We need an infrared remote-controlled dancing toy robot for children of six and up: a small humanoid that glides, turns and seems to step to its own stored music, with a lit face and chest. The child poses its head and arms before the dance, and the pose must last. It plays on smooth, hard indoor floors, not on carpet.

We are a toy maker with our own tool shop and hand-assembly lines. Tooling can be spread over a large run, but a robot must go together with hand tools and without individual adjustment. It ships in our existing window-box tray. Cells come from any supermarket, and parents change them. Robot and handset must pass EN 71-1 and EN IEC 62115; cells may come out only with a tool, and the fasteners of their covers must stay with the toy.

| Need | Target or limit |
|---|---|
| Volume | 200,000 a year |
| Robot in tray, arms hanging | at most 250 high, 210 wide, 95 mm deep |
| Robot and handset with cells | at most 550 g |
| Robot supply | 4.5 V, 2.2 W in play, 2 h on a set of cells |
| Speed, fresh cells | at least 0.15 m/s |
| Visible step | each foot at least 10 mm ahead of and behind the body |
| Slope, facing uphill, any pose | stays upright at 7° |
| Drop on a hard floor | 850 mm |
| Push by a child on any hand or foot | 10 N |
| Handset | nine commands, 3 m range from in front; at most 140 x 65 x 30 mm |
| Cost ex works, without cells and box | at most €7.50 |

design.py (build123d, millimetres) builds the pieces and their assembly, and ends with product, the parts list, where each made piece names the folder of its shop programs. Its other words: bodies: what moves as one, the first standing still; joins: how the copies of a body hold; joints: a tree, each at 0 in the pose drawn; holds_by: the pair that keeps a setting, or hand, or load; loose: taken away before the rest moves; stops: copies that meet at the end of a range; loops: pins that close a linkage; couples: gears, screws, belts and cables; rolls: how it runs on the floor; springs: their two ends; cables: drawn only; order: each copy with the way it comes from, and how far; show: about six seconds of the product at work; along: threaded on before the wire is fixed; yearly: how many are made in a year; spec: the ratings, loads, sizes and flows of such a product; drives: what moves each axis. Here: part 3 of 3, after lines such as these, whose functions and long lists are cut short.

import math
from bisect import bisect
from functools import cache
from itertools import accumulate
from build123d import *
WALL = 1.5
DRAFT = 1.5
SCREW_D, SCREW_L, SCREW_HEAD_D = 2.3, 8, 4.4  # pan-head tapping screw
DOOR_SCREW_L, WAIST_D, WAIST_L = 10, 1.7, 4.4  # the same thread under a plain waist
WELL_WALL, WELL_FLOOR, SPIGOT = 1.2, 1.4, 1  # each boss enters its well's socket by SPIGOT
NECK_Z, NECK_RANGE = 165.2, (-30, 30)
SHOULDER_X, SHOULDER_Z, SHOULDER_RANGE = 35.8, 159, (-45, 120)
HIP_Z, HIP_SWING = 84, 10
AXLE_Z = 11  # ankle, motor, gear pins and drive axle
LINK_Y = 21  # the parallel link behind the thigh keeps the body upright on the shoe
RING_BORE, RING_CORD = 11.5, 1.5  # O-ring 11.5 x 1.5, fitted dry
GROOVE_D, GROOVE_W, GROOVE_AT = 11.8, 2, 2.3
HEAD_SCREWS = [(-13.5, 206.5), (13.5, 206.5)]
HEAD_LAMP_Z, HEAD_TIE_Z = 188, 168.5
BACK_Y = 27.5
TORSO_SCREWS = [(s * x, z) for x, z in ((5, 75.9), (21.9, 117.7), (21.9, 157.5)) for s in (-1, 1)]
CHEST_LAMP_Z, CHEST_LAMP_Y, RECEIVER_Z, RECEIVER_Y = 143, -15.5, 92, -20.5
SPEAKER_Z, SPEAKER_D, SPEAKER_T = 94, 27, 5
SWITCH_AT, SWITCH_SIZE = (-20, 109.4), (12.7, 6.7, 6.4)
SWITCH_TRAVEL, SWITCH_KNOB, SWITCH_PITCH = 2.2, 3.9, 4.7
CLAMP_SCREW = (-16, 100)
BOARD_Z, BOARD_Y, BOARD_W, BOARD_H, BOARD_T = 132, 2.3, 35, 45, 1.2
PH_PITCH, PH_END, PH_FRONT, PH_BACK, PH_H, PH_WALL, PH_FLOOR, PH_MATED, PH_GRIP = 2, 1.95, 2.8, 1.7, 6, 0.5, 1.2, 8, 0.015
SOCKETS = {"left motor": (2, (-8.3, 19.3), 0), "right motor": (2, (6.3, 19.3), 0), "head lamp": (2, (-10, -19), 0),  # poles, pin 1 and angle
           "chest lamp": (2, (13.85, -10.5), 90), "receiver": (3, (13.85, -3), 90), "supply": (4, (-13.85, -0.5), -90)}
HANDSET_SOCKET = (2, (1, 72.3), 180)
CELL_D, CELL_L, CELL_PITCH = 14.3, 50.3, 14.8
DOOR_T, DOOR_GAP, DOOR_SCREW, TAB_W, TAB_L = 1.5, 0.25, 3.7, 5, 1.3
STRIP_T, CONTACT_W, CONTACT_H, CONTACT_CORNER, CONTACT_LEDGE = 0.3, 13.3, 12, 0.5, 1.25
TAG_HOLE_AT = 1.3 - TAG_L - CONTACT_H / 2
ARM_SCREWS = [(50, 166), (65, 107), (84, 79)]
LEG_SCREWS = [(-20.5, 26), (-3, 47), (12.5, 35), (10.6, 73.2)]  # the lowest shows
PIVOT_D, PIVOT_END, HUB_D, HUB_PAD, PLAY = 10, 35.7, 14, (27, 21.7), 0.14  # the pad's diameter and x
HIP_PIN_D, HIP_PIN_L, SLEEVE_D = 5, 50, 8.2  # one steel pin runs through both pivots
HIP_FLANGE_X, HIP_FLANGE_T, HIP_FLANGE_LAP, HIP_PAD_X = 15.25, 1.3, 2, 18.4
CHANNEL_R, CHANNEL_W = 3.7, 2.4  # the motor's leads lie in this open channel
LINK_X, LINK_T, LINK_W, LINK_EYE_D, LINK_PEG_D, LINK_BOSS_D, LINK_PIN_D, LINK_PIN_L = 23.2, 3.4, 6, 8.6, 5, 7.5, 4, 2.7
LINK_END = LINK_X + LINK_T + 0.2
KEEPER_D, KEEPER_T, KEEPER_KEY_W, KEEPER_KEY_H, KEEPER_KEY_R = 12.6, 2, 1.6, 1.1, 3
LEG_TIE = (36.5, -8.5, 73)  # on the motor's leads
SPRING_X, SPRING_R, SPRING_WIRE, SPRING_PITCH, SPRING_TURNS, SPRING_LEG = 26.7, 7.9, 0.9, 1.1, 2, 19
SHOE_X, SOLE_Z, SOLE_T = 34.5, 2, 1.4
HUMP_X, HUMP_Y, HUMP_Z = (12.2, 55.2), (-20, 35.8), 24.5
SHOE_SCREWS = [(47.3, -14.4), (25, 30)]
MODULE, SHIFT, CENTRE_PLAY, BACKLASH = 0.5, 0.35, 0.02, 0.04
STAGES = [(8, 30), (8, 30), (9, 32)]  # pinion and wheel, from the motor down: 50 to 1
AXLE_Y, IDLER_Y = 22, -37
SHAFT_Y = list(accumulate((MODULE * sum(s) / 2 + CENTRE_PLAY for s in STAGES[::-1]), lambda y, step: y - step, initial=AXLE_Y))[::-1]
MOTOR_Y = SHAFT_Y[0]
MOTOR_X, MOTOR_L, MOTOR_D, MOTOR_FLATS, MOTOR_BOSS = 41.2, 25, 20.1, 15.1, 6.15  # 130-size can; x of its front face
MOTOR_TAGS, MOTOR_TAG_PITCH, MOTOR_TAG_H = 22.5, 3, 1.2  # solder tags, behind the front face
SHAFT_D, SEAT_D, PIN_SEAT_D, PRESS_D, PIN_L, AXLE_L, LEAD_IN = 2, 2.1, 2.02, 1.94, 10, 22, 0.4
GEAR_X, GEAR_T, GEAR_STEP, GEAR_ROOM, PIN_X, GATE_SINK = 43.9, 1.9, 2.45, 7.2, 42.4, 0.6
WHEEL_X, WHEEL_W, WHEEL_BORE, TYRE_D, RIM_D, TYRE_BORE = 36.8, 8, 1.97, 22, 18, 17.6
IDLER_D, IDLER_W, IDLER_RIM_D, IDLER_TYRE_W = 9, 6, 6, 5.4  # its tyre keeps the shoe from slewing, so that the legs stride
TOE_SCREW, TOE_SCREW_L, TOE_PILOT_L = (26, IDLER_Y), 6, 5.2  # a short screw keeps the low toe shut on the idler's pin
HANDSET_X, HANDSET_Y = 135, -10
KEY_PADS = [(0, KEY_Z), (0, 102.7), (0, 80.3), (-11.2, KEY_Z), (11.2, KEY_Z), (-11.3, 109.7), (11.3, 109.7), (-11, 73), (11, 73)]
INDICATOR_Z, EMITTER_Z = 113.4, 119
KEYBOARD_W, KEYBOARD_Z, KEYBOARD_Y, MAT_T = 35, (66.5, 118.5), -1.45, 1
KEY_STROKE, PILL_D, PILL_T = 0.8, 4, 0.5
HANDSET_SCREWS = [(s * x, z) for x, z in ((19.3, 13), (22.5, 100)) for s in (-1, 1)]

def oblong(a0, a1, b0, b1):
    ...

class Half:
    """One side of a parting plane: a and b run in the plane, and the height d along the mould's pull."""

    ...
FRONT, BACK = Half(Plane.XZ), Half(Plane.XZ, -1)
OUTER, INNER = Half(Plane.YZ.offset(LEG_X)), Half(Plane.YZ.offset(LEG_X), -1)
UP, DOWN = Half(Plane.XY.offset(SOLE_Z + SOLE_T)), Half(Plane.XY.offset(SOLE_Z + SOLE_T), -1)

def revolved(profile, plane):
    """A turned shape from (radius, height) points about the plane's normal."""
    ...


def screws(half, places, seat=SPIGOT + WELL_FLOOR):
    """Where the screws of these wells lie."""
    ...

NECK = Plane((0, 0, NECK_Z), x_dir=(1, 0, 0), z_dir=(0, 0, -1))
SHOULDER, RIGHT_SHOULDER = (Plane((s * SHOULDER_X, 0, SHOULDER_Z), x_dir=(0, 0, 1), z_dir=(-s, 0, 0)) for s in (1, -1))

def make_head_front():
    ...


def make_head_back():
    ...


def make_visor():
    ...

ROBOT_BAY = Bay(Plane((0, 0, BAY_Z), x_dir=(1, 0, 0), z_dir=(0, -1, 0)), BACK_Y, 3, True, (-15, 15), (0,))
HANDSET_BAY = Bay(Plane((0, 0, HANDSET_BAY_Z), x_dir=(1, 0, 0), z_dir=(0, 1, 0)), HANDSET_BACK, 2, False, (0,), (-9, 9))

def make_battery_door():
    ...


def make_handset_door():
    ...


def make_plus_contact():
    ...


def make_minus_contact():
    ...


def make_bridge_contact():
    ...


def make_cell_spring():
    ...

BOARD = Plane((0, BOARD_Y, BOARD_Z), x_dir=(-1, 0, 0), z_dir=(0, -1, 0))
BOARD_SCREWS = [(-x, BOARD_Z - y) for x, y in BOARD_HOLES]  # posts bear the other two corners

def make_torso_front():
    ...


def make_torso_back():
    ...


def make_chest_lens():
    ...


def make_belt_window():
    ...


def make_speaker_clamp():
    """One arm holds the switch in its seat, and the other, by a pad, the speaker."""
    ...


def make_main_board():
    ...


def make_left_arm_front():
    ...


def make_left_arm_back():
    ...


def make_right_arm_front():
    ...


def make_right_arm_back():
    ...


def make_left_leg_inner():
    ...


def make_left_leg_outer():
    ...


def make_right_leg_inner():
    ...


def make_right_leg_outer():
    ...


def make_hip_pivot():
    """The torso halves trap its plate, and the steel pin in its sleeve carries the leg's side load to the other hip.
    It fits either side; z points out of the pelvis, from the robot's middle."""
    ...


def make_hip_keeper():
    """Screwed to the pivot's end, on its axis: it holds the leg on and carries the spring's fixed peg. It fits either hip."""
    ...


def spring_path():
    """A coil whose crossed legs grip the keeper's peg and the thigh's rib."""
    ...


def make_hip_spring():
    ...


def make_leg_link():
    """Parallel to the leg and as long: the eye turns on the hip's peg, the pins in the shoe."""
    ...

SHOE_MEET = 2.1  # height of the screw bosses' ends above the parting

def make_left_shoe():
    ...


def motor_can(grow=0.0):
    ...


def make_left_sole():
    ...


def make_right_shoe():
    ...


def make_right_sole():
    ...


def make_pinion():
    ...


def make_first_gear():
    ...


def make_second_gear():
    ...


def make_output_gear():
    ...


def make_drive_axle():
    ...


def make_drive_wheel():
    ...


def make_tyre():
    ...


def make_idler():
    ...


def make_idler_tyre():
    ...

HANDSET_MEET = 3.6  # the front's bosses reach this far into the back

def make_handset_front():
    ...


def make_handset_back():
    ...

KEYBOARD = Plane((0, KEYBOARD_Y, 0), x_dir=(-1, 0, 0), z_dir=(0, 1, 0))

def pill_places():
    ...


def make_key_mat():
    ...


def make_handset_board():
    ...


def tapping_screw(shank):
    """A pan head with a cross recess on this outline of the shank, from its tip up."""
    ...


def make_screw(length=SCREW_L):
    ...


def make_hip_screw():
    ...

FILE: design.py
def make_door_screw():
    r, waist = SCREW_D / 2, WAIST_D / 2
    return tapping_screw([(0, -DOOR_SCREW_L), (waist, -DOOR_SCREW_L), (r, 0.8 - DOOR_SCREW_L), (r, -WAIST_L), (waist, -WAIST_L), (waist, 0)])


def led(diameter, height):
    with BuildPart() as lamp:
        Cylinder(diameter / 2 + 0.4, 1, align=(Align.CENTER, Align.CENTER, Align.MIN))
        Cylinder(diameter / 2, height, align=(Align.CENTER, Align.CENTER, Align.MIN))
        fillet(lamp.edges().sort_by(Axis.Z)[-1], diameter / 2 - 0.15)
        with GridLocations(2.5, 0, 2, 1):
            Box(0.5, 0.5, 4, align=(Align.CENTER, Align.CENTER, Align.MAX))
    return lamp.part


def make_cell():
    r = CELL_D / 2
    return revolved([(0, 0), (r - 0.4, 0), (r, 0.5), (r, 48.6), (r - 0.4, 49.1), (2.55, 49.1), (2.55, CELL_L), (0, CELL_L)], Plane.XY)


def make_friction_ring():
    with BuildPart() as ring:
        Torus((RING_BORE + RING_CORD) / 2, RING_CORD / 2)
    return ring.part


def make_pill():
    return revolved(oblong(0, PILL_D / 2, 0, PILL_T), Plane.XY)


def housing(poles, wall=0.0):
    """The outline of a socket, about its pin 1."""
    return oblong(wall - PH_END, (poles - 1) * PH_PITCH + PH_END - wall, wall - PH_FRONT, PH_BACK - wall)


def housing_key(poles):
    """The gap in a socket's wall that takes the plug's rib."""
    return oblong(0.5, (poles - 1) * PH_PITCH - 0.5, -PH_FRONT, 2 * PH_WALL - PH_FRONT)


def make_socket(poles):
    top = Half(Plane.XY)
    with BuildPart() as shell:
        add(top.prism(housing(poles), 0, PH_H, draft=0))
        add([top.prism(outline, PH_FLOOR, PH_H, draft=0) for outline in (housing(poles, PH_WALL), housing_key(poles))], mode=Mode.SUBTRACT)
    return shell.part


def make_plug(poles):
    top = Half(Plane.XY)
    with BuildPart() as shell:
        add([top.prism(outline, PH_FLOOR, PH_MATED, draft=0) for outline in (housing(poles, PH_WALL - PH_GRIP), housing_key(poles))])
        add(top.prism(housing(poles), PH_H + 0.9, PH_MATED, draft=0))
    return shell.part


def make_cable_tie():
    with BuildPart() as tie:
        with BuildSketch():
            Circle(2)
            with Locations((0, 3)):
                Rectangle(4, 3.4)
            Circle(1.15, mode=Mode.SUBTRACT)
        extrude(amount=1.25, both=True)
    return tie.part


def make_pin(diameter, length):
    with BuildPart() as pin:
        Cylinder(diameter / 2, length, align=(Align.CENTER, Align.CENTER, Align.MIN))
        chamfer(pin.edges().filter_by(GeomType.CIRCLE), diameter / 10)
    return pin.part


def make_motor():
    with BuildPart() as motor:
        extrude(motor_can(), amount=-MOTOR_L)
        for z, diameter, length in ((0, MOTOR_BOSS, 1.6), (-MOTOR_L, 10, -2)):
            with BuildSketch(Plane.XY.offset(z)):
                Circle(diameter / 2)
            extrude(amount=length)
        with BuildSketch(Plane.XY.offset(1.6)):
            Circle(SHAFT_D / 2 + 0.02)
        extrude(amount=-MOTOR_L - 2.6, mode=Mode.SUBTRACT)
        with Locations((0, MOTOR_FLATS / 2, -MOTOR_TAGS)), GridLocations(MOTOR_TAG_PITCH, 0, 2, 1):
            Box(0.3, 2 * MOTOR_TAG_H, 2)
    return motor.part


def make_motor_shaft():
    return revolved([(0, -MOTOR_L - 0.9), (SHAFT_D / 2, -MOTOR_L - 0.9), (SHAFT_D / 2, 9.2), (0.7, 9.5), (0, 9.5)], Plane.XY)


def make_speaker():
    r = SPEAKER_D / 2
    return revolved([(0, 1.2), (r - 1.5, 0.6), (r - 1.5, 0), (r, 0), (r, 2.2), (8, 3), (7.5, SPEAKER_T), (0, SPEAKER_T)], Plane.XY)


def make_switch():
    long, wide, deep = SWITCH_SIZE
    with BuildPart() as switch:
        Box(long, wide, deep, align=(Align.CENTER, Align.CENTER, Align.MAX))
        Box(SWITCH_KNOB + SWITCH_TRAVEL, SWITCH_KNOB + 0.1, 1.5, align=(Align.CENTER, Align.CENTER, Align.MAX), mode=Mode.SUBTRACT)
        with Locations((0, 0, -deep)), GridLocations(SWITCH_PITCH, 0, 3, 1):
            Box(0.8, 1.2, 4, align=(Align.CENTER, Align.CENTER, Align.MAX))
    return switch.part


def make_switch_slider():
    with BuildPart() as slider:
        with Locations((0, 0, 0.8)):
            Box(SWITCH_KNOB, SWITCH_KNOB, 4.5)
    return slider.part


def make_receiver():
    with BuildPart() as receiver:
        Box(6.1, 7, 3.2, align=(Align.CENTER, Align.CENTER, Align.MIN))
        Cylinder(2, 5, align=(Align.CENTER, Align.CENTER, Align.MIN))
        fillet(receiver.edges().sort_by(Axis.Z)[-1], 1.5)
        with Locations((0, 1.5, 0)), GridLocations(2.54, 0, 3, 1):
            Box(0.5, 0.5, 3, align=(Align.CENTER, Align.CENTER, Align.MAX))
    return receiver.part


# ================================================================ places
SIDES = {"left": 1, "right": -1}
AHEAD, BEHIND, ABOVE, BENEATH = (0, -1, 0), (0, 1, 0), (0, 0, 1), (0, 0, -1)
HANDSET_AT = Pos(HANDSET_X, HANDSET_Y, 0) * Rot(-DRAFT, 0, 0)  # it stands on the drafted end of its back shell
SWITCH = Plane((SWITCH_AT[0], BACK_Y - WALL, SWITCH_AT[1]), x_dir=(1, 0, 0), z_dir=(0, 1, 0))
PEGS = (NECK, SHOULDER, RIGHT_SHOULDER)
BAYS = [(Location(), ROBOT_BAY), (HANDSET_AT, HANDSET_BAY)]


def across(x, y, z, upright=False):
    """The left and the right place of a part whose z points outward."""
    return [Plane((s * x, y, z), x_dir=(0, s if upright else 1, 0), z_dir=(s, 0, 0)).location for s in SIDES.values()]


def handed(places):
    """The places of the left side's screws, then their mirror images."""
    return places + [Plane(Vector(-p.position.X, p.position.Y, p.position.Z), z_dir=Vector(-z.X, z.Y, z.Z)).location
                     for p in places for z in [Plane(p).z_dir]]


def facing_front(x, y, z):
    return Plane((x, y, z), x_dir=(1, 0, 0), z_dir=(0, -1, 0)).location


def names(piece, *numbers):
    return [f"{piece}-{k}" for k in numbers]


def lead(colour, *stations):
    """A 28 AWG lead through (body, point, direction) stations."""
    return {"d": 0.9, "finish": f"{colour} plastic", "through": [[body, [round(v, 2) for v in point], list(way)] for body, point, way in stations]}


def socket_place(socket, board=BOARD.location):
    _, (x, y), angle = socket
    return board * Pos(x, y, BOARD_T) * Rot(0, 0, angle)


def pole(name, k):
    """Where a lead leaves its plug on the main board, and the way out."""
    return "torso", (socket_place(SOCKETS[name]) * Pos(k * PH_PITCH, 0, PH_MATED)).position, AHEAD


def tag(bay, k):
    """The hole in the tag of the minus (0) or the plus contact (1)."""
    return (bay.contact_places()[k] * Pos(0, TAG_HOLE_AT, STRIP_T)).position


def on_torso(*stations):
    return [("torso", *station) for station in stations]


def motor_lead(side, k):
    s, e, hole, (tie_x, tie_y, tie_z) = SIDES[side], k - 0.5, MOTOR_X - MOTOR_TAGS, LEG_TIE
    leg, shoe, start, channel = f"{side} leg", f"{side} shoe", pole(f"{side} motor", k), -CHANNEL_R - 0.55
    return lead(("red", "blue")[k], start,
                *on_torso(((start[1].X, -11, 106), BENEATH), ((s * 7 + e, -7, 92), (0, 0.3, -1)), ((s * 13.5, channel, HIP_Z + e), (s, 0, 0)),
                          ((s * (PIVOT_END + 1), channel, HIP_Z + e), (s, 0, 0))),
                (leg, (s * (39.4 + e), -6.3, 80), (0, -0.4, -1)), (leg, (s * (tie_x + e), tie_y, tie_z), BENEATH), (leg, (s * (33 + e), -8.5, 60), (-s * 0.4, 0, -1)),
                (leg, (s * (25 + e), -9.5, 46), (-s * 0.5, 0, -1)), (shoe, (s * hole, MOTOR_Y + e, HUMP_Z + 3), BENEATH),
                (shoe, (s * hole, MOTOR_Y + e * MOTOR_TAG_PITCH, AXLE_Z + MOTOR_FLATS / 2 + MOTOR_TAG_H), (0, e, -1)))


def handset_lead(k):
    """It is long enough to be plugged while the shells lie side by side."""
    start, end = tag(HANDSET_BAY, 1 - k), (socket_place(HANDSET_SOCKET, KEYBOARD.location) * Pos(k * PH_PITCH, 0, PH_MATED)).position
    s = math.copysign(1, start.X)
    stations = [(start, (s, 0, -0.4)), ((s * 16, -1.3, 62.8), (s, 0, 0.1)), ((s * 20.5, 3, 68), (0, 0.6, 1)), ((s * 18, 9, 81), (-s * 0.5, 0.3, 1)),
                ((s * 8, 12, 86), (-s, 0, 0)), ((end.X * 1.5, 12, 78), BENEATH), (end, AHEAD)]
    return lead(("red", "black")[k], *(("handset", (HANDSET_AT * Pos(point)).position, way) for point, way in stations))


def harness():
    """Each of the main board's leads ends in a plug that is reached from the open front. Those of the chest lie in loops, which let it stand 45 off."""
    (x, z), pins, cone = SWITCH_AT, BACK_Y - WALL - SWITCH_SIZE[2] - 4, BACK_Y - WALL - 2.6
    leads = [lead("red", *on_torso((tag(ROBOT_BAY, 1), (-1, -0.2, -0.6)), ((12, 7.9, 142), (-1, 0, -1)), ((-7, 7.9, 118), (-0.6, 0, -1)),
                                   ((x + SWITCH_PITCH, 10, z), BEHIND), ((x + SWITCH_PITCH, pins, z), BEHIND))),
             lead("orange", pole("supply", 0), *on_torso(((18, -9.5, 131), (1, 0.2, -0.2)), ((21, 0, 129), BEHIND), ((12, 6.7, 126), (-1, 0, -0.2)),
                                                         ((-5, 6.3, 113), (-1, -0.1, -0.7)), ((x + 3, 4.5, z - 2), (-1, 0, 0)), ((x, 10, z), BEHIND), ((x, pins, z), BEHIND))),
             lead("black", pole("supply", 1), *on_torso(((18, -9.5, 133.5), (1, 0.2, -0.2)), ((21, 0, 132), BEHIND), ((12, 5.8, 130), (-1, 0, 0)),
                                                        ((-19, 6, 127.5), (-1, 0, -0.2)), (tag(ROBOT_BAY, 0), (-1, 0.2, -0.9))))]
    for k, s in enumerate((1, -1)):
        leads += [lead(("yellow", "white")[k], pole("head lamp", k), *on_torso(((5 + k, -10 - k, 152 - k), (-1, 0, 0)), ((-s * 0.6, -3.5, 154 - k), (-0.2, 1, 0.8)), ((-s * 0.6, 0, 159), ABOVE)),
                       ("head", (-s * 0.6, 0, HEAD_TIE_Z), ABOVE), ("head", (-s * 0.6, 4.5, 181), ABOVE), ("head", (-s * 1, 4.5, HEAD_LAMP_Z - 0.3), ABOVE)),
                  lead(("yellow", "white")[k], pole("chest lamp", k), *on_torso(((-18 + k, -13, 128), BENEATH), ((-12, -14, 114 + k), (1, 0, 0)), ((-5 - k, -12.5, 128), (0.1, 0, 1)),
                                                                           ((s * 1.25, CHEST_LAMP_Y + 3.5 + k, CHEST_LAMP_Z - 0.3), (0.3, 0, 1)))),
                  lead("green", pole("supply", 2 + k), *on_torso(((13 + 2 * k, -12 - k, 130), BENEATH), ((13.5 + k, -8, 110), (0, 0.5, -1)), ((12 + k, 8, 104 - 3 * k), (-0.2, 1, -0.2)),
                                                                 ((8 + 2 * k, cone, SPEAKER_Z + 7 - 4 * k), BEHIND)))]
    leads += [lead(("white", "black", "red")[k], pole("receiver", k),
                   *on_torso(((-8, -10.5, 135 - 1.5 * k), (1, 0, 0)), ((13 - k, -16.5, 125), BENEATH), ((-11 + k, -14.5, 106), BENEATH),
                             (((k - 1) * 2.54, -11, 97 + k), (0.5, 0, -1)), (((k - 1) * 2.54, RECEIVER_Y + 3, RECEIVER_Z + 1.5), AHEAD))) for k in range(3)]
    return leads + [motor_lead(side, k) for side in SIDES for k in (0, 1)] + [handset_lead(k) for k in (0, 1)]


def put(copies, way=None, travel=30, **more):
    step = {"put": [copies] if isinstance(copies, str) else copies, **more}
    return {**step, "from": list(way), "travel": travel} if way else step


def group(name, *steps):
    return {"group": name, "steps": list(steps)}


def door_step(copy, bay, at=Location()):
    """A door goes in tabs first, and then swings shut."""
    half = bay.half
    hinge, way, out = (at * Pos(half.at(0, bay.b + 1.3, bay.face - DOOR_T))).position, Plane(at * half.plane.location).y_dir, Plane(at * half.plane.location).z_dir * half.side
    tilted = -way * math.cos(math.radians(6)) + out * math.sin(math.radians(6))
    return {"put": [copy], "turn": {"at": list(hinge), "axis": list(out.cross(way)), "angle": 6}, "path": [list(tilted * 2), list(out * 20)]}


def rolled_in(copy, stage):
    """A gear wheel is brought beside its pinion, and rolls down it into the seats."""
    pitch_point = [0, SHAFT_Y[stage + 1] - MODULE * STAGES[stage][1] / 2, AXLE_Z]
    return {"put": [copy], "turn": {"at": pitch_point, "axis": [1, 0, 0], "angle": 16}, "path": [[0, 1.4, 0.4], [0, 0, 28]]}


def limb_steps(side):
    s, k, name = SIDES[side], 1 + (side == "right"), side.capitalize()
    out, inward = (s, 0, 0), (-s, 0, 0)
    return [
        group(f"{side} motor", put(names("Motor", k) + names("Motor shaft", k)), put(f"Pinion-{k}", out, 12)),
        group(f"{side} first gear", put(f"First gear-{k}"), put(f"Gear pin-{k}", out, 12)),
        group(f"{side} second gear", put(f"Second gear-{k}"), put(f"Gear pin-{k + 2}", out, 12)),
        group(f"{side} axle", put(f"Drive axle-{k}"), put(f"Output gear-{k}", out, 12), put(f"Drive wheel-{k}", inward, 14), put(f"Tyre-{k}", inward, 14)),
        group(f"{side} idler", put(f"Idler-{k}"), put(f"Idler tyre-{k}", out, 10), put(f"Idler pin-{k}", out, 12)),
        # The sole is the gearbox's frame: each shaft drops into its seats in turn. The link comes down with the shoe, held by its eye.
        group(f"{side} upper", put(f"{name} shoe-1"), put(f"Leg link-{k}", BENEATH, 85)),
        group(f"{side} shoe", put(f"{name} sole-1"), put(f"@{side} motor", ABOVE),
              *(rolled_in(f"@{side} {shaft}", stage) for stage, shaft in enumerate(("first gear", "second gear", "axle"))),
              put(f"@{side} idler", ABOVE), put(f"@{side} upper", ABOVE), put(names("Shoe screw", 2 * k - 1, 2 * k), BENEATH, 14), put(f"Toe screw-{k}", BENEATH, 14)),
        # The motor's plug is passed through the spring and the thigh's hub first; the pivot then goes in with the leads in its channel.
        group(f"{side} leg", put(f"{name} leg inner-1"), put(f"Hip pivot-{k}", inward, 22), put(f"Hip spring-{k}", out, 14), put(f"@{side} shoe", out, 30),
              put(f"Hip keeper-{k}", out, 14), put(names("Hip screw", k, k + 2), out, 12), put(f"Cable tie-{k}", in_place="tied"),
              put(f"{name} leg outer-1", out, 35), put(names("Leg screw", *range(4 * k - 3, 4 * k + 1)), inward, 30)),
        group(f"{side} arm", put(f"{name} arm front-1"), put(f"{name} arm back-1", BEHIND, 10), put(names("Arm screw", *range(3 * k - 2, 3 * k + 1)), BEHIND, 28),
              put(f"Friction ring-{k + 1}", inward, 10))]


def limb_bodies(side):
    k, name = 1 + (side == "right"), side.capitalize()
    return {f"{side} arm": [f"{name} arm front-1", f"{name} arm back-1", f"Friction ring-{k + 1}", *names("Arm screw", *range(3 * k - 2, 3 * k + 1))],
            f"{side} leg": [f"{name} leg inner-1", f"{name} leg outer-1", f"Cable tie-{k}", *names("Leg screw", *range(4 * k - 3, 4 * k + 1))],
            f"{side} link": [f"Leg link-{k}"],
            f"{side} shoe": [f"{name} sole-1", f"{name} shoe-1", f"Motor-{k}", f"Idler pin-{k}", *names("Gear pin", k, k + 2), *names("Shoe screw", 2 * k - 1, 2 * k),
                             f"Toe screw-{k}"],
            f"{side} rotor": [f"Motor shaft-{k}", f"Pinion-{k}"], f"{side} first gear": [f"First gear-{k}"], f"{side} second gear": [f"Second gear-{k}"],
            f"{side} wheel": [f"Drive axle-{k}", f"Output gear-{k}", f"Drive wheel-{k}", f"Tyre-{k}"], f"{side} idler": [f"Idler-{k}", f"Idler tyre-{k}"]}


def limb_joints(side):
    s, k = SIDES[side], 1 + (side == "right")

    def hinge(name, on, moves, x, y, z, **more):
        return {"name": f"{side} {name}", "type": "hinge", "on": on, "moves": f"{side} {moves}", "at": [s * x, y, z], "axis": [-1, 0, 0], **more}

    shoe = f"{side} shoe"
    return [hinge("shoulder", "torso", "arm", SHOULDER_X - GROOVE_AT, 0, SHOULDER_Z, range=list(SHOULDER_RANGE), holds_by=[f"Friction ring-{k + 1}", "Torso front-1"]),
            hinge("hip", "torso", "leg", (HIP_PAD_X + PIVOT_END) / 2, 0, HIP_Z, range=[-HIP_SWING, HIP_SWING]),
            hinge("ankle", f"{side} leg", "shoe", SHOE_X, 0, AXLE_Z), hinge("link", "torso", "link", LINK_X + LINK_T / 2, LINK_Y, HIP_Z),
            hinge("wheel", shoe, "wheel", WHEEL_X, AXLE_Y, AXLE_Z), hinge("idler", shoe, "idler", WHEEL_X, IDLER_Y, IDLER_D / 2),
            *(hinge(part, shoe, part, GEAR_X + GEAR_ROOM / 2, y, AXLE_Z) for part, y in zip(("rotor", "first gear", "second gear"), SHAFT_Y))]


def gear_couples(side):
    k, train = 1 + (side == "right"), (("rotor", "Pinion"), ("first gear", "First gear"), ("second gear", "Second gear"), ("wheel", "Output gear"))
    return [{"follows": f"{side} {fast[0]}", "drive": f"{side} {slow[0]}", "ratio": -wheel / pinion, "between": [f"{fast[1]}-{k}", f"{slow[1]}-{k}"]}
            for fast, slow, (pinion, wheel) in zip(train, train[1:], STAGES)][::-1]


def hip_spring(side):
    k, path = 1 + (side == "right"), spring_path()
    first, last = ((across(SPRING_X, 0, HIP_Z, True)[k - 1] * Pos(path @ t)).position for t in (0, 1))
    return {"copy": f"Hip spring-{k}", "from": ["torso", list(first)], "to": [f"{side} leg", list(last)], "window": True}


DANCE_FLOOR, STRIDE = 140, round((HIP_Z - AXLE_Z) * math.sin(math.radians(HIP_SWING)), 1)


def glide(distance):
    return {"roll": distance, "handset": distance}


def step(count, swing):
    """One wheel runs while the other stands: the legs swing, and the body goes on by this many half strides."""
    return {**glide(count * STRIDE), "left hip": swing, "right hip": -swing}


def tapping(name, start, end):
    """A bought screw that cuts its own thread between these depths."""
    return {"bought": name, "material": "steel", "finish": "zinc steel",
            "threads": [{"male": True, "d": SCREW_D, "pitch": -1, "from": [0, 0, -start], "to": [0, 0, -end]}]}


def made(folder, material, finish, **more):
    return {"folder": folder, "material": material, "finish": finish, **more}


if __name__ == "__main__":
    screw, hip_screw, door_screw, pin, ring = make_screw(), make_hip_screw(), make_door_screw(), make_pin(SHAFT_D, PIN_L), make_friction_ring()
    cell, minus, plus, bridge, coil = make_cell(), make_minus_contact(), make_plus_contact(), make_bridge_contact(), make_cell_spring()
    pivot, keeper, spring, link = make_hip_pivot(), make_hip_keeper(), make_hip_spring(), make_leg_link()
    motor, shaft, pinion, first_gear, second_gear = make_motor(), make_motor_shaft(), make_pinion(), make_first_gear(), make_second_gear()
    output_gear, axle, wheel, tyre, idler = make_output_gear(), make_drive_axle(), make_drive_wheel(), make_tyre(), make_idler()
    lamp, small_lamp, tie, pill, idler_tyre = led(5, 8.6), led(3, 5.2), make_cable_tie(), make_pill(), make_idler_tyre()
    socket, plug, toe_screw = make_socket(2), make_plug(2), make_screw(TOE_SCREW_L)
    two_poles = [*(socket_place(s) for s in SOCKETS.values() if s[0] == 2), socket_place(HANDSET_SOCKET, HANDSET_AT * KEYBOARD.location)]
    clamp_y = BACK_Y - WALL - SWITCH_SIZE[2]
    assembly = Compound(children=[
        Location() * make_torso_back(),  # Torso back-1
        Location() * make_torso_front(),  # Torso front-1
        Location() * make_chest_lens(),  # Chest lens-1
        Location() * make_belt_window(),  # Belt window-1
        facing_front(0, CHEST_LAMP_Y, CHEST_LAMP_Z) * Pos(0, 0, -1) * lamp,  # Chest LED-1
        facing_front(0, RECEIVER_Y, RECEIVER_Z) * make_receiver(),  # Infrared receiver-1
        BOARD.location * make_main_board(),  # Main board-1
        *[place * screw for place in screws(FRONT, BOARD_SCREWS, BOARD_T - BOARD_Y)],  # Board screw
        *[place * socket for place in two_poles],  # Two-pole socket
        *[place * plug for place in two_poles],  # Two-pole plug
        socket_place(SOCKETS["supply"]) * make_socket(4),  # Supply socket-1
        socket_place(SOCKETS["supply"]) * make_plug(4),  # Supply plug-1
        socket_place(SOCKETS["receiver"]) * make_socket(3),  # Receiver socket-1
        socket_place(SOCKETS["receiver"]) * make_plug(3),  # Receiver plug-1
        facing_front(0, BACK_Y - WALL, SPEAKER_Z) * make_speaker(),  # Speaker-1
        SWITCH.location * make_switch(),  # Power switch-1
        SWITCH.location * Pos(SWITCH_TRAVEL / 2, 0, 0) * make_switch_slider(),  # Switch slider-1
        Plane((CLAMP_SCREW[0], clamp_y, CLAMP_SCREW[1]), x_dir=(1, 0, 0), z_dir=BEHIND).location * make_speaker_clamp(),  # Speaker clamp-1
        facing_front(CLAMP_SCREW[0], clamp_y - 4.4, CLAMP_SCREW[1]) * screw,  # Clamp screw-1
        *[place * screw for place in screws(BACK, TORSO_SCREWS)],  # Torso screw
        *[at * bay.contact_places()[0] * minus for at, bay in BAYS],  # Minus contact
        *[at * bay.contact_places()[1] * plus for at, bay in BAYS],  # Plus contact
        *[at * place * bridge for at, bay in BAYS for place in bay.bridge_places()],  # Bridge contact
        *[at * place * coil for at, bay in BAYS for place in bay.spring_places()],  # Cell spring
        *[at * place * cell for at, bay in BAYS for place in bay.cell_places()],  # Cell
        Location() * make_battery_door(),  # Battery door-1
        *[at * bay.screw_place() * door_screw for at, bay in BAYS],  # Door screw
        Location() * make_head_front(),  # Head front-1
        Location() * make_head_back(),  # Head back-1
        Location() * make_visor(),  # Visor-1
        facing_front(0, 1, HEAD_LAMP_Z) * lamp,  # Visor LED-1
        *[place * screw for place in screws(BACK, HEAD_SCREWS)],  # Head screw
        *[plane.offset(GROOVE_AT).location * ring for plane in PEGS],  # Friction ring
        Location() * make_left_arm_front(),  # Left arm front-1
        Location() * make_left_arm_back(),  # Left arm back-1
        Location() * make_right_arm_front(),  # Right arm front-1
        Location() * make_right_arm_back(),  # Right arm back-1
        *[place * screw for place in handed(screws(BACK, ARM_SCREWS))],  # Arm screw
        Location() * make_left_leg_inner(),  # Left leg inner-1
        Location() * make_left_leg_outer(),  # Left leg outer-1
        Location() * make_right_leg_inner(),  # Right leg inner-1
        Location() * make_right_leg_outer(),  # Right leg outer-1
        *[place * screw for place in handed(screws(INNER, LEG_SCREWS))],  # Leg screw
        *[place * tie for place in [*(Pos(s * LEG_TIE[0], *LEG_TIE[1:]) * Rot(0, 0, s * 90) for s in SIDES.values()), Pos(0, 0, HEAD_TIE_Z)]],  # Cable tie
        *[place * pivot for place in across(0, 0, HIP_Z)],  # Hip pivot
        across(-HIP_PIN_L / 2, 0, HIP_Z)[0] * make_pin(HIP_PIN_D, HIP_PIN_L),  # Hip pin-1
        *[place * spring for place in across(SPRING_X, 0, HIP_Z, True)],  # Hip spring
        *[place * keeper for place in across(PIVOT_END, 0, HIP_Z, True)],  # Hip keeper
        *[place * hip_screw for place in across(PIVOT_END + KEEPER_T, 0, HIP_Z) + across(LINK_END, LINK_Y, HIP_Z)],  # Hip screw
        *[place * link for place in across(LINK_X + LINK_T / 2, LINK_Y, (HIP_Z + AXLE_Z) / 2, True)],  # Leg link
        Location() * make_left_shoe(),  # Left shoe-1
        Location() * make_left_sole(),  # Left sole-1
        Location() * make_right_shoe(),  # Right shoe-1
        Location() * make_right_sole(),  # Right sole-1
        *[place * screw for place in handed(screws(DOWN, SHOE_SCREWS, WELL_FLOOR - SHOE_MEET))],  # Shoe screw
        *[place * toe_screw for place in handed(screws(DOWN, [TOE_SCREW], WELL_FLOOR - SHOE_MEET))],  # Toe screw
        *[place * motor for place in across(MOTOR_X, MOTOR_Y, AXLE_Z, True)],  # Motor
        *[place * shaft for place in across(MOTOR_X, MOTOR_Y, AXLE_Z)],  # Motor shaft
        *[place * pinion for place in across(GEAR_X, MOTOR_Y, AXLE_Z)],  # Pinion
        *[place * first_gear for place in across(GEAR_X, SHAFT_Y[1], AXLE_Z)],  # First gear
        *[place * second_gear for place in across(GEAR_X, SHAFT_Y[2], AXLE_Z)],  # Second gear
        *[place * output_gear for place in across(GEAR_X, AXLE_Y, AXLE_Z)],  # Output gear
        *[place * pin for y in SHAFT_Y[1:3] for place in across(PIN_X, y, AXLE_Z)],  # Gear pin
        *[place * axle for place in across(PIN_X + PIN_L - AXLE_L, AXLE_Y, AXLE_Z)],  # Drive axle
        *[place * wheel for place in across(WHEEL_X, AXLE_Y, AXLE_Z)],  # Drive wheel
        *[place * tyre for place in across(WHEEL_X, AXLE_Y, AXLE_Z)],  # Tyre
        *[place * idler for place in across(WHEEL_X, IDLER_Y, IDLER_D / 2)],  # Idler
        *[place * idler_tyre for place in across(WHEEL_X, IDLER_Y, IDLER_D / 2)],  # Idler tyre
        *[place * pin for place in across(WHEEL_X - PIN_L / 2, IDLER_Y, IDLER_D / 2)],  # Idler pin
        HANDSET_AT * make_handset_front(),  # Handset front-1
        HANDSET_AT * make_handset_back(),  # Handset back-1
        HANDSET_AT * make_key_mat(),  # Key mat-1
        *[HANDSET_AT * place * pill for place in pill_places()],  # Carbon pill
        HANDSET_AT * KEYBOARD.location * make_handset_board(),  # Handset board-1
        HANDSET_AT * facing_front(0, KEYBOARD_Y, INDICATOR_Z) * small_lamp,  # Indicator LED-1
        HANDSET_AT * Pos(0, 0, EMITTER_Z) * small_lamp,  # Infrared emitter-1
        HANDSET_AT * make_handset_door(),  # Handset door-1
        *[HANDSET_AT * place * screw for place in screws(BACK, HANDSET_SCREWS, HANDSET_MEET + WELL_FLOOR)],  # Handset screw
    ])

WHITE, BLACK, NATURAL = "#f1f0ea plastic", "black plastic", "#e8e4d4 plastic"
RED = "#d0141c plastic"  # a tinted clear grade that the lamps shine through
MOTOR = "brushed DC motor, 130 size, 3 to 6 V, 8000 rpm, 0.6 mNm, with knurled shaft and 100 nF suppression capacitor"
SLIDE_SWITCH = "slide switch SS12D10, 2 A, knob 3 mm high"
ROBOT_CONTACTS = ["Minus contact-1", "Bridge contact-1", "Bridge contact-2", "Plus contact-1"]
HANDSET_CONTACTS = ["Minus contact-2", "Bridge contact-3", "Plus contact-2"]
SPRUNG = list(zip(names("Cell spring", 1, 2, 3, 4, 5), ROBOT_CONTACTS[:-1] + HANDSET_CONTACTS[:-1]))
PLUG_POLES = {"Two-pole": 2, "Receiver": 3, "Supply": 4}
BOARD_SOCKETS = [*names("Two-pole socket", 1, 2, 3, 4), "Supply socket-1", "Receiver socket-1"]
BOARD_PLUGS = [*names("Two-pole plug", 1, 2, 3, 4), "Supply plug-1", "Receiver plug-1"]
PILLS = names("Carbon pill", *range(1, len(KEY_PADS) + 1))
HANDSET_COPIES = ["Handset back-1", "Handset front-1", "Key mat-1", "Handset board-1", "Indicator LED-1", "Infrared emitter-1", "Handset door-1", "Door screw-2",
                  *names("Handset screw", 1, 2, 3, 4), *HANDSET_CONTACTS, *names("Cell spring", 4, 5), *names("Cell", 4, 5), *PILLS, "Two-pole socket-5", "Two-pole plug-5"]
HANDSET_OUT = tuple(Plane(HANDSET_AT).y_dir)
SPRING_WAYS = [tuple(Plane(at * place).z_dir) for at, bay in BAYS for place in bay.spring_places()]

product = {
    "name": "Infrared remote-controlled dancing toy robot",
    "yearly": 200000,
    "pieces": {
        **{name: made(name.lower().replace(" ", "_"), "ABS", WHITE) for name in (
            "Torso back", "Torso front", "Head front", "Head back", "Left arm front", "Left arm back", "Right arm front", "Right arm back",
            "Left leg inner", "Left leg outer", "Right leg inner", "Right leg outer", "Battery door", "Speaker clamp", "Drive wheel",
            "Handset front", "Handset back", "Handset door")},
        **{name: made(name.lower().replace(" ", "_"), "ABS", BLACK) for name in ("Left shoe", "Left sole", "Right shoe", "Right sole")},
        **{name: made(name.lower().replace(" ", "_"), "acetal (POM)", NATURAL) for name in (
            "Hip keeper", "Leg link", "Pinion", "First gear", "Second gear", "Output gear", "Idler")},
        "Hip pivot": made("hip_pivot", "PA6-GF30", NATURAL),
        "Visor": made("visor", "PS", RED),
        "Chest lens": made("chest_lens", "PS", RED),
        "Belt window": made("belt_window", "PC", "#141216 plastic"),
        "Tyre": made("tyre", "TPE", "black rubber"),
        "Idler tyre": made("idler_tyre", "TPE", "black rubber"),
        "Key mat": made("key_mat", "silicone", "black rubber"),
        "Hip spring": made("hip_spring", "stainless spring steel 301", "stainless steel", flexible=True),
        "Drive axle": made("drive_axle", "cold-heading steel C10C", "nickel"),
        **{name: made(name.lower().replace(" ", "_"), "steel DC01", "nickel") for name in ("Minus contact", "Plus contact", "Bridge contact")},
        "Cell spring": made("cell_spring", "spring steel", "nickel"),
        "Main board": made("main_board", "FR4", "green plastic"),
        "Handset board": made("handset_board", "FR4", "green plastic"),
        **{f"{place} screw": {"bought": f"TAPPING {SCREW_D}x{SCREW_L}"} for place in ("Torso", "Board", "Clamp", "Head", "Arm", "Leg", "Shoe", "Handset")},
        "Toe screw": {"bought": f"TAPPING {SCREW_D}x{TOE_SCREW_L}"},
        "Hip screw": tapping(f"washer-head tapping screw {SCREW_D} x {SCREW_L}", 0, SCREW_L),
        "Door screw": tapping(f"captive tapping screw {SCREW_D} x {DOOR_SCREW_L} with a plain waist", WAIST_L, DOOR_SCREW_L),
        "Hip pin": {"bought": f"ISO2338 {HIP_PIN_D}x{HIP_PIN_L}"},
        # Gear pins, idler pins and axles lie in greased seats of the soles; the grease isn't drawn
        "Gear pin": {"bought": f"ISO2338 {SHAFT_D}x{PIN_L}"},
        "Idler pin": {"bought": f"ISO2338 {SHAFT_D}x{PIN_L}"},
        "Friction ring": {"bought": f"ORING {RING_BORE}x{RING_CORD}", "material": "rubber NBR"},
        **{f"{name} socket": {"bought": f"socket JST B{poles}B-PH-K, 2 A", "material": "PA6", "finish": WHITE} for name, poles in PLUG_POLES.items()},
        **{f"{name} plug": {"bought": f"plug JST PHR-{poles} with crimped contacts, 2 A", "material": "PA6", "finish": WHITE} for name, poles in PLUG_POLES.items()},
        "Carbon pill": {"bought": f"conductive carbon-silicone keypad pill {PILL_D} x {PILL_T}, under 100 ohm", "material": "silicone", "finish": "black rubber"},
        "Cable tie": {"bought": "cable tie 2.5 x 60", "material": "PA6", "finish": NATURAL},
        "Cell": {"bought": "CELL AA", "grams": 23},
        "Chest LED": {"bought": "LED 5"},
        "Visor LED": {"bought": "LED 5"},
        "Indicator LED": {"bought": "LED 3"},
        "Infrared emitter": {"bought": "LED 3"},  # a 940 nm diode in the case of a 3 mm LED
        "Motor": {"bought": MOTOR, "material": "steel", "finish": "zinc steel", "grams": 16},
        "Motor shaft": {"bought": MOTOR, "material": "steel", "finish": "steel", "grams": 0.9},
        "Speaker": {"bought": "loudspeaker 27 mm, 8 ohm, 0.5 W", "material": "steel", "finish": "zinc steel", "grams": 5},
        "Power switch": {"bought": SLIDE_SWITCH, "material": "steel", "finish": "zinc steel", "grams": 1.5},
        "Switch slider": {"bought": SLIDE_SWITCH, "material": "PA6", "finish": BLACK, "grams": 0.1},
        "Infrared receiver": {"bought": "infrared receiver VS1838B, 38 kHz, 2.7 to 5.5 V", "material": "epoxy", "finish": BLACK, "grams": 0.4},
    },
    "bodies": {"torso": ["Torso back-1", "Torso front-1"], "slider": ["Switch slider-1"],
               "head": ["Head front-1", "Head back-1", "Visor-1", "Visor LED-1", "Cable tie-3", "Friction ring-1", *names("Head screw", 1, 2)],
               **limb_bodies("left"), **limb_bodies("right"), "handset": HANDSET_COPIES},

    "joins": [["Visor-1", "Head front-1", "glue"], ["Chest lens-1", "Torso front-1", "glue"], ["Belt window-1", "Torso front-1", "glue"],
              ["Visor LED-1", "Head back-1", "glue"], ["Chest LED-1", "Chest lens-1", "glue"], ["Infrared receiver-1", "Belt window-1", "glue"],
              ["Speaker-1", "Torso back-1", "glue"],
              *([copy, "Torso back-1", "press"] for copy in ROBOT_CONTACTS), *([copy, "Handset back-1", "press"] for copy in HANDSET_CONTACTS),
              *([spring, plate, "crimp"] for spring, plate in SPRUNG), *([copy, "Key mat-1", "overmould"] for copy in PILLS),
              *([copy, "Main board-1", "solder"] for copy in BOARD_SOCKETS), ["Two-pole socket-5", "Handset board-1", "solder"],
              *([plug, socket, "press"] for plug, socket in zip(BOARD_PLUGS, BOARD_SOCKETS)), ["Two-pole plug-5", "Two-pole socket-5", "press"],
              ["Indicator LED-1", "Handset board-1", "solder"], ["Infrared emitter-1", "Handset board-1", "solder"],
              *([f"{a}-{k}", f"{b}-{k}", "press"] for k in (1, 2)
                for a, b in (("Pinion", "Motor shaft"), ("Output gear", "Drive axle"), ("Drive wheel", "Drive axle"), ("Tyre", "Drive wheel"), ("Idler tyre", "Idler")))],
    "joints": [{"name": "neck", "type": "hinge", "on": "torso", "moves": "head", "at": [0, 0, NECK_Z - GROOVE_AT], "axis": [0, 0, 1], "range": list(NECK_RANGE),
                "holds_by": ["Friction ring-1", "Torso front-1"]},
               {"name": "power", "type": "slide", "on": "torso", "moves": "slider", "at": list(SWITCH.origin), "axis": [-1, 0, 0], "range": [0, SWITCH_TRAVEL],
                "holds_by": ["Switch slider-1", "Power switch-1"]},
               {"name": "handset", "type": "slide", "on": "torso", "moves": "handset", "at": [HANDSET_X, HANDSET_Y, 0], "axis": list(BEHIND), "range": [0, DANCE_FLOOR], "loose": True},
               *limb_joints("left"), *limb_joints("right")],
    # Ankles and links have no range of their own: these loops give them the hips'.
    "loops": [{"between": [f"{side} link", f"{side} shoe"], "at": [s * (LINK_X + LINK_T / 2), LINK_Y, AXLE_Z], "axis": [1, 0, 0]} for side, s in SIDES.items()],
    "stops": [*({"joint": "neck", "at": end, "between": ["Head front-1", "Torso front-1"]} for end in NECK_RANGE),
              *({"joint": "power", "at": end, "between": ["Switch slider-1", "Power switch-1"]} for end in (0, SWITCH_TRAVEL)),
              *({"joint": f"{side} shoulder", "at": end, "between": [f"{side.capitalize()} arm front-1", shell]}
                for side in SIDES for end, shell in zip(SHOULDER_RANGE, ("Torso front-1", "Torso back-1"))),
              *({"joint": f"{side} hip", "at": end, "between": [f"{side.capitalize()} leg inner-1", f"Hip pivot-{k}"]}
                for k, side in enumerate(SIDES, 1) for end in (-HIP_SWING, HIP_SWING))],
    "couples": gear_couples("left") + gear_couples("right"),
    "springs": [hip_spring(side) for side in SIDES],
    "drives": [{"joint": f"{side} wheel", "by": [f"Motor-{k}", f"Motor shaft-{k}"], "rated": 0.02, "peak": 0.06, "speed": 960} for k, side in enumerate(SIDES, 1)],
    "rolls": {"along": list(AHEAD), "wheels": [[f"{side} {joint}", f"{piece}-{k}"] for k, side in enumerate(SIDES, 1) for joint, piece in (("wheel", "Tyre"), ("idler", "Idler tyre"))]},
    # The switch cuts everything; the handset's pause key stops the drives. There are no brakes, encoders or fans.
    # Each motor: a DRV8837 bridge and a resettable fuse of its own, which holds 0.25 A and trips at 0.5 A, under its stall current of 0.7 A;
    # a red and a blue lead through its hip. The controller ramps the starts to 0.15 g. Lamps: controller outputs, by yellow and white leads.
    # Speaker: the bridge outputs of the voice chip, which holds the songs, by green leads. Receiver: filtered 4.5 V, ground and signal to the controller.
    # Handset rail: two AA cells, 3 V, 50 mA in bursts, through a 0.2 A resettable fuse; its board sleeps between key presses.
    # A rib before each plus contact keeps a reversed cell off it, and on each board a MOSFET, Q2, blocks a reversed supply.
    # Leads are plugged at the boards and soldered at their far ends, where a dab of hot glue relieves each joint; it isn't drawn
    "cables": harness(),
    "order": [
        *limb_steps("left"), *limb_steps("right"),
        group("head", put("Head back-1"), put("Visor LED-1", AHEAD, 10), put("Cable tie-3", in_place="tied"),
              group("face", put("Head front-1"), put("Visor-1", BEHIND)), put("@face", AHEAD, 15), put(names("Head screw", 1, 2), BEHIND), put("Friction ring-1", BENEATH, 10)),
        group("lens", put("Chest lens-1"), put("Chest LED-1", BEHIND, 12)),
        group("pane", put("Belt window-1"), put("Infrared receiver-1", BEHIND, 10)),
        group("chest", put("Torso front-1"), put(["@lens", "@pane"], BEHIND, 35)),
        group("legs", put("@left leg"), put("Hip pin-1", (-1, 0, 0), 30), put("@right leg", (-1, 0, 0), 30)),
        group("board", put("Main board-1"), put(BOARD_SOCKETS, AHEAD, 10)),
        *(group(plate, put(plate), put(spring, way, 5)) for (spring, plate), way in zip(SPRUNG, SPRING_WAYS)),
        put("Torso back-1"), put([*(f"@{plate}" for plate in ROBOT_CONTACTS[:-1]), ROBOT_CONTACTS[-1]], BEHIND, 25),
        put("Speaker-1", AHEAD), put(["Power switch-1", "Switch slider-1"], AHEAD), put("Speaker clamp-1", AHEAD), put("Clamp screw-1", AHEAD),
        put("@board", AHEAD, 15), put(names("Board screw", 1, 2), AHEAD, 15),
        put(["@head", "@left arm", "@right arm"], AHEAD, 60), put("@legs", AHEAD, 70), put(BOARD_PLUGS, AHEAD, 15), put("@chest", AHEAD, 45),
        put(names("Torso screw", *range(1, 7)), BEHIND, 35), put(names("Cell", 1, 2, 3), BEHIND, 20),
        door_step("Battery door-1", ROBOT_BAY), put("Door screw-1", BEHIND, 14),
        group("keyboard", put("Handset board-1"), put("Indicator LED-1", [-v for v in HANDSET_OUT], 8), put(["Infrared emitter-1", "Two-pole socket-5"], HANDSET_OUT, 8)),
        group("keys", put("Key mat-1"), put(PILLS, HANDSET_OUT, 5)),
        group("cell bay", put("Handset back-1"), put([*(f"@{plate}" for plate in HANDSET_CONTACTS[:-1]), HANDSET_CONTACTS[-1]], HANDSET_OUT, 25)),
        group("handset", put("Handset front-1"), put("@keys", HANDSET_OUT, 15), put("@keyboard", HANDSET_OUT, 15), put("Two-pole plug-5", HANDSET_OUT, 10),
              put("@cell bay", HANDSET_OUT, 15), put(names("Handset screw", 1, 2, 3, 4), HANDSET_OUT, 25), put(names("Cell", 4, 5), HANDSET_OUT, 20),
              door_step("Handset door-1", HANDSET_BAY, HANDSET_AT), put("Door screw-2", HANDSET_OUT, 14)),
        put("@handset", ABOVE)],
    # Arms and head have no drive: a child poses them while the robot stands, and they stay so through the dance.
    # The wheels make the dance. A leg leaves its centre at about 0.38 N on its shoe, and the tyred idlers hold the robot straight up to about 0.6 N,
    # so wheels that run in turn make it stride, wheels that run together make it glide, and against the hips' stops they turn it.
    "show": [{"move": {"left shoulder": 115, "right shoulder": -30, "neck": -28}, "seconds": 0.8},
             {"move": {"left shoulder": 100, "right shoulder": 60, "neck": 20}, "seconds": 0.6},
             {"light": True, "seconds": 0.3},
             {"move": step(1, HIP_SWING), "seconds": 0.3}, {"move": step(3, -HIP_SWING), "seconds": 0.5},
             {"move": step(5, HIP_SWING), "seconds": 0.5}, {"move": step(7, -HIP_SWING), "seconds": 0.5}, {"move": step(8, 0), "seconds": 0.3},
             {"move": glide(DANCE_FLOOR), "seconds": 0.5}, {"move": glide(0), "seconds": 1.2},
             {"move": {"left shoulder": 0, "right shoulder": 0, "neck": 0}, "seconds": 0.7}],
    # Estimated: 350 g for the robot with its cells, 45 g for the handset and 46 g for its cells.
    "spec": {"grams": 441, "size": [None, 86, 225], "volts": 4.5, "watts": 2.2, "run_hours": 2, "use": "toy", "drop_mm": 850},
}
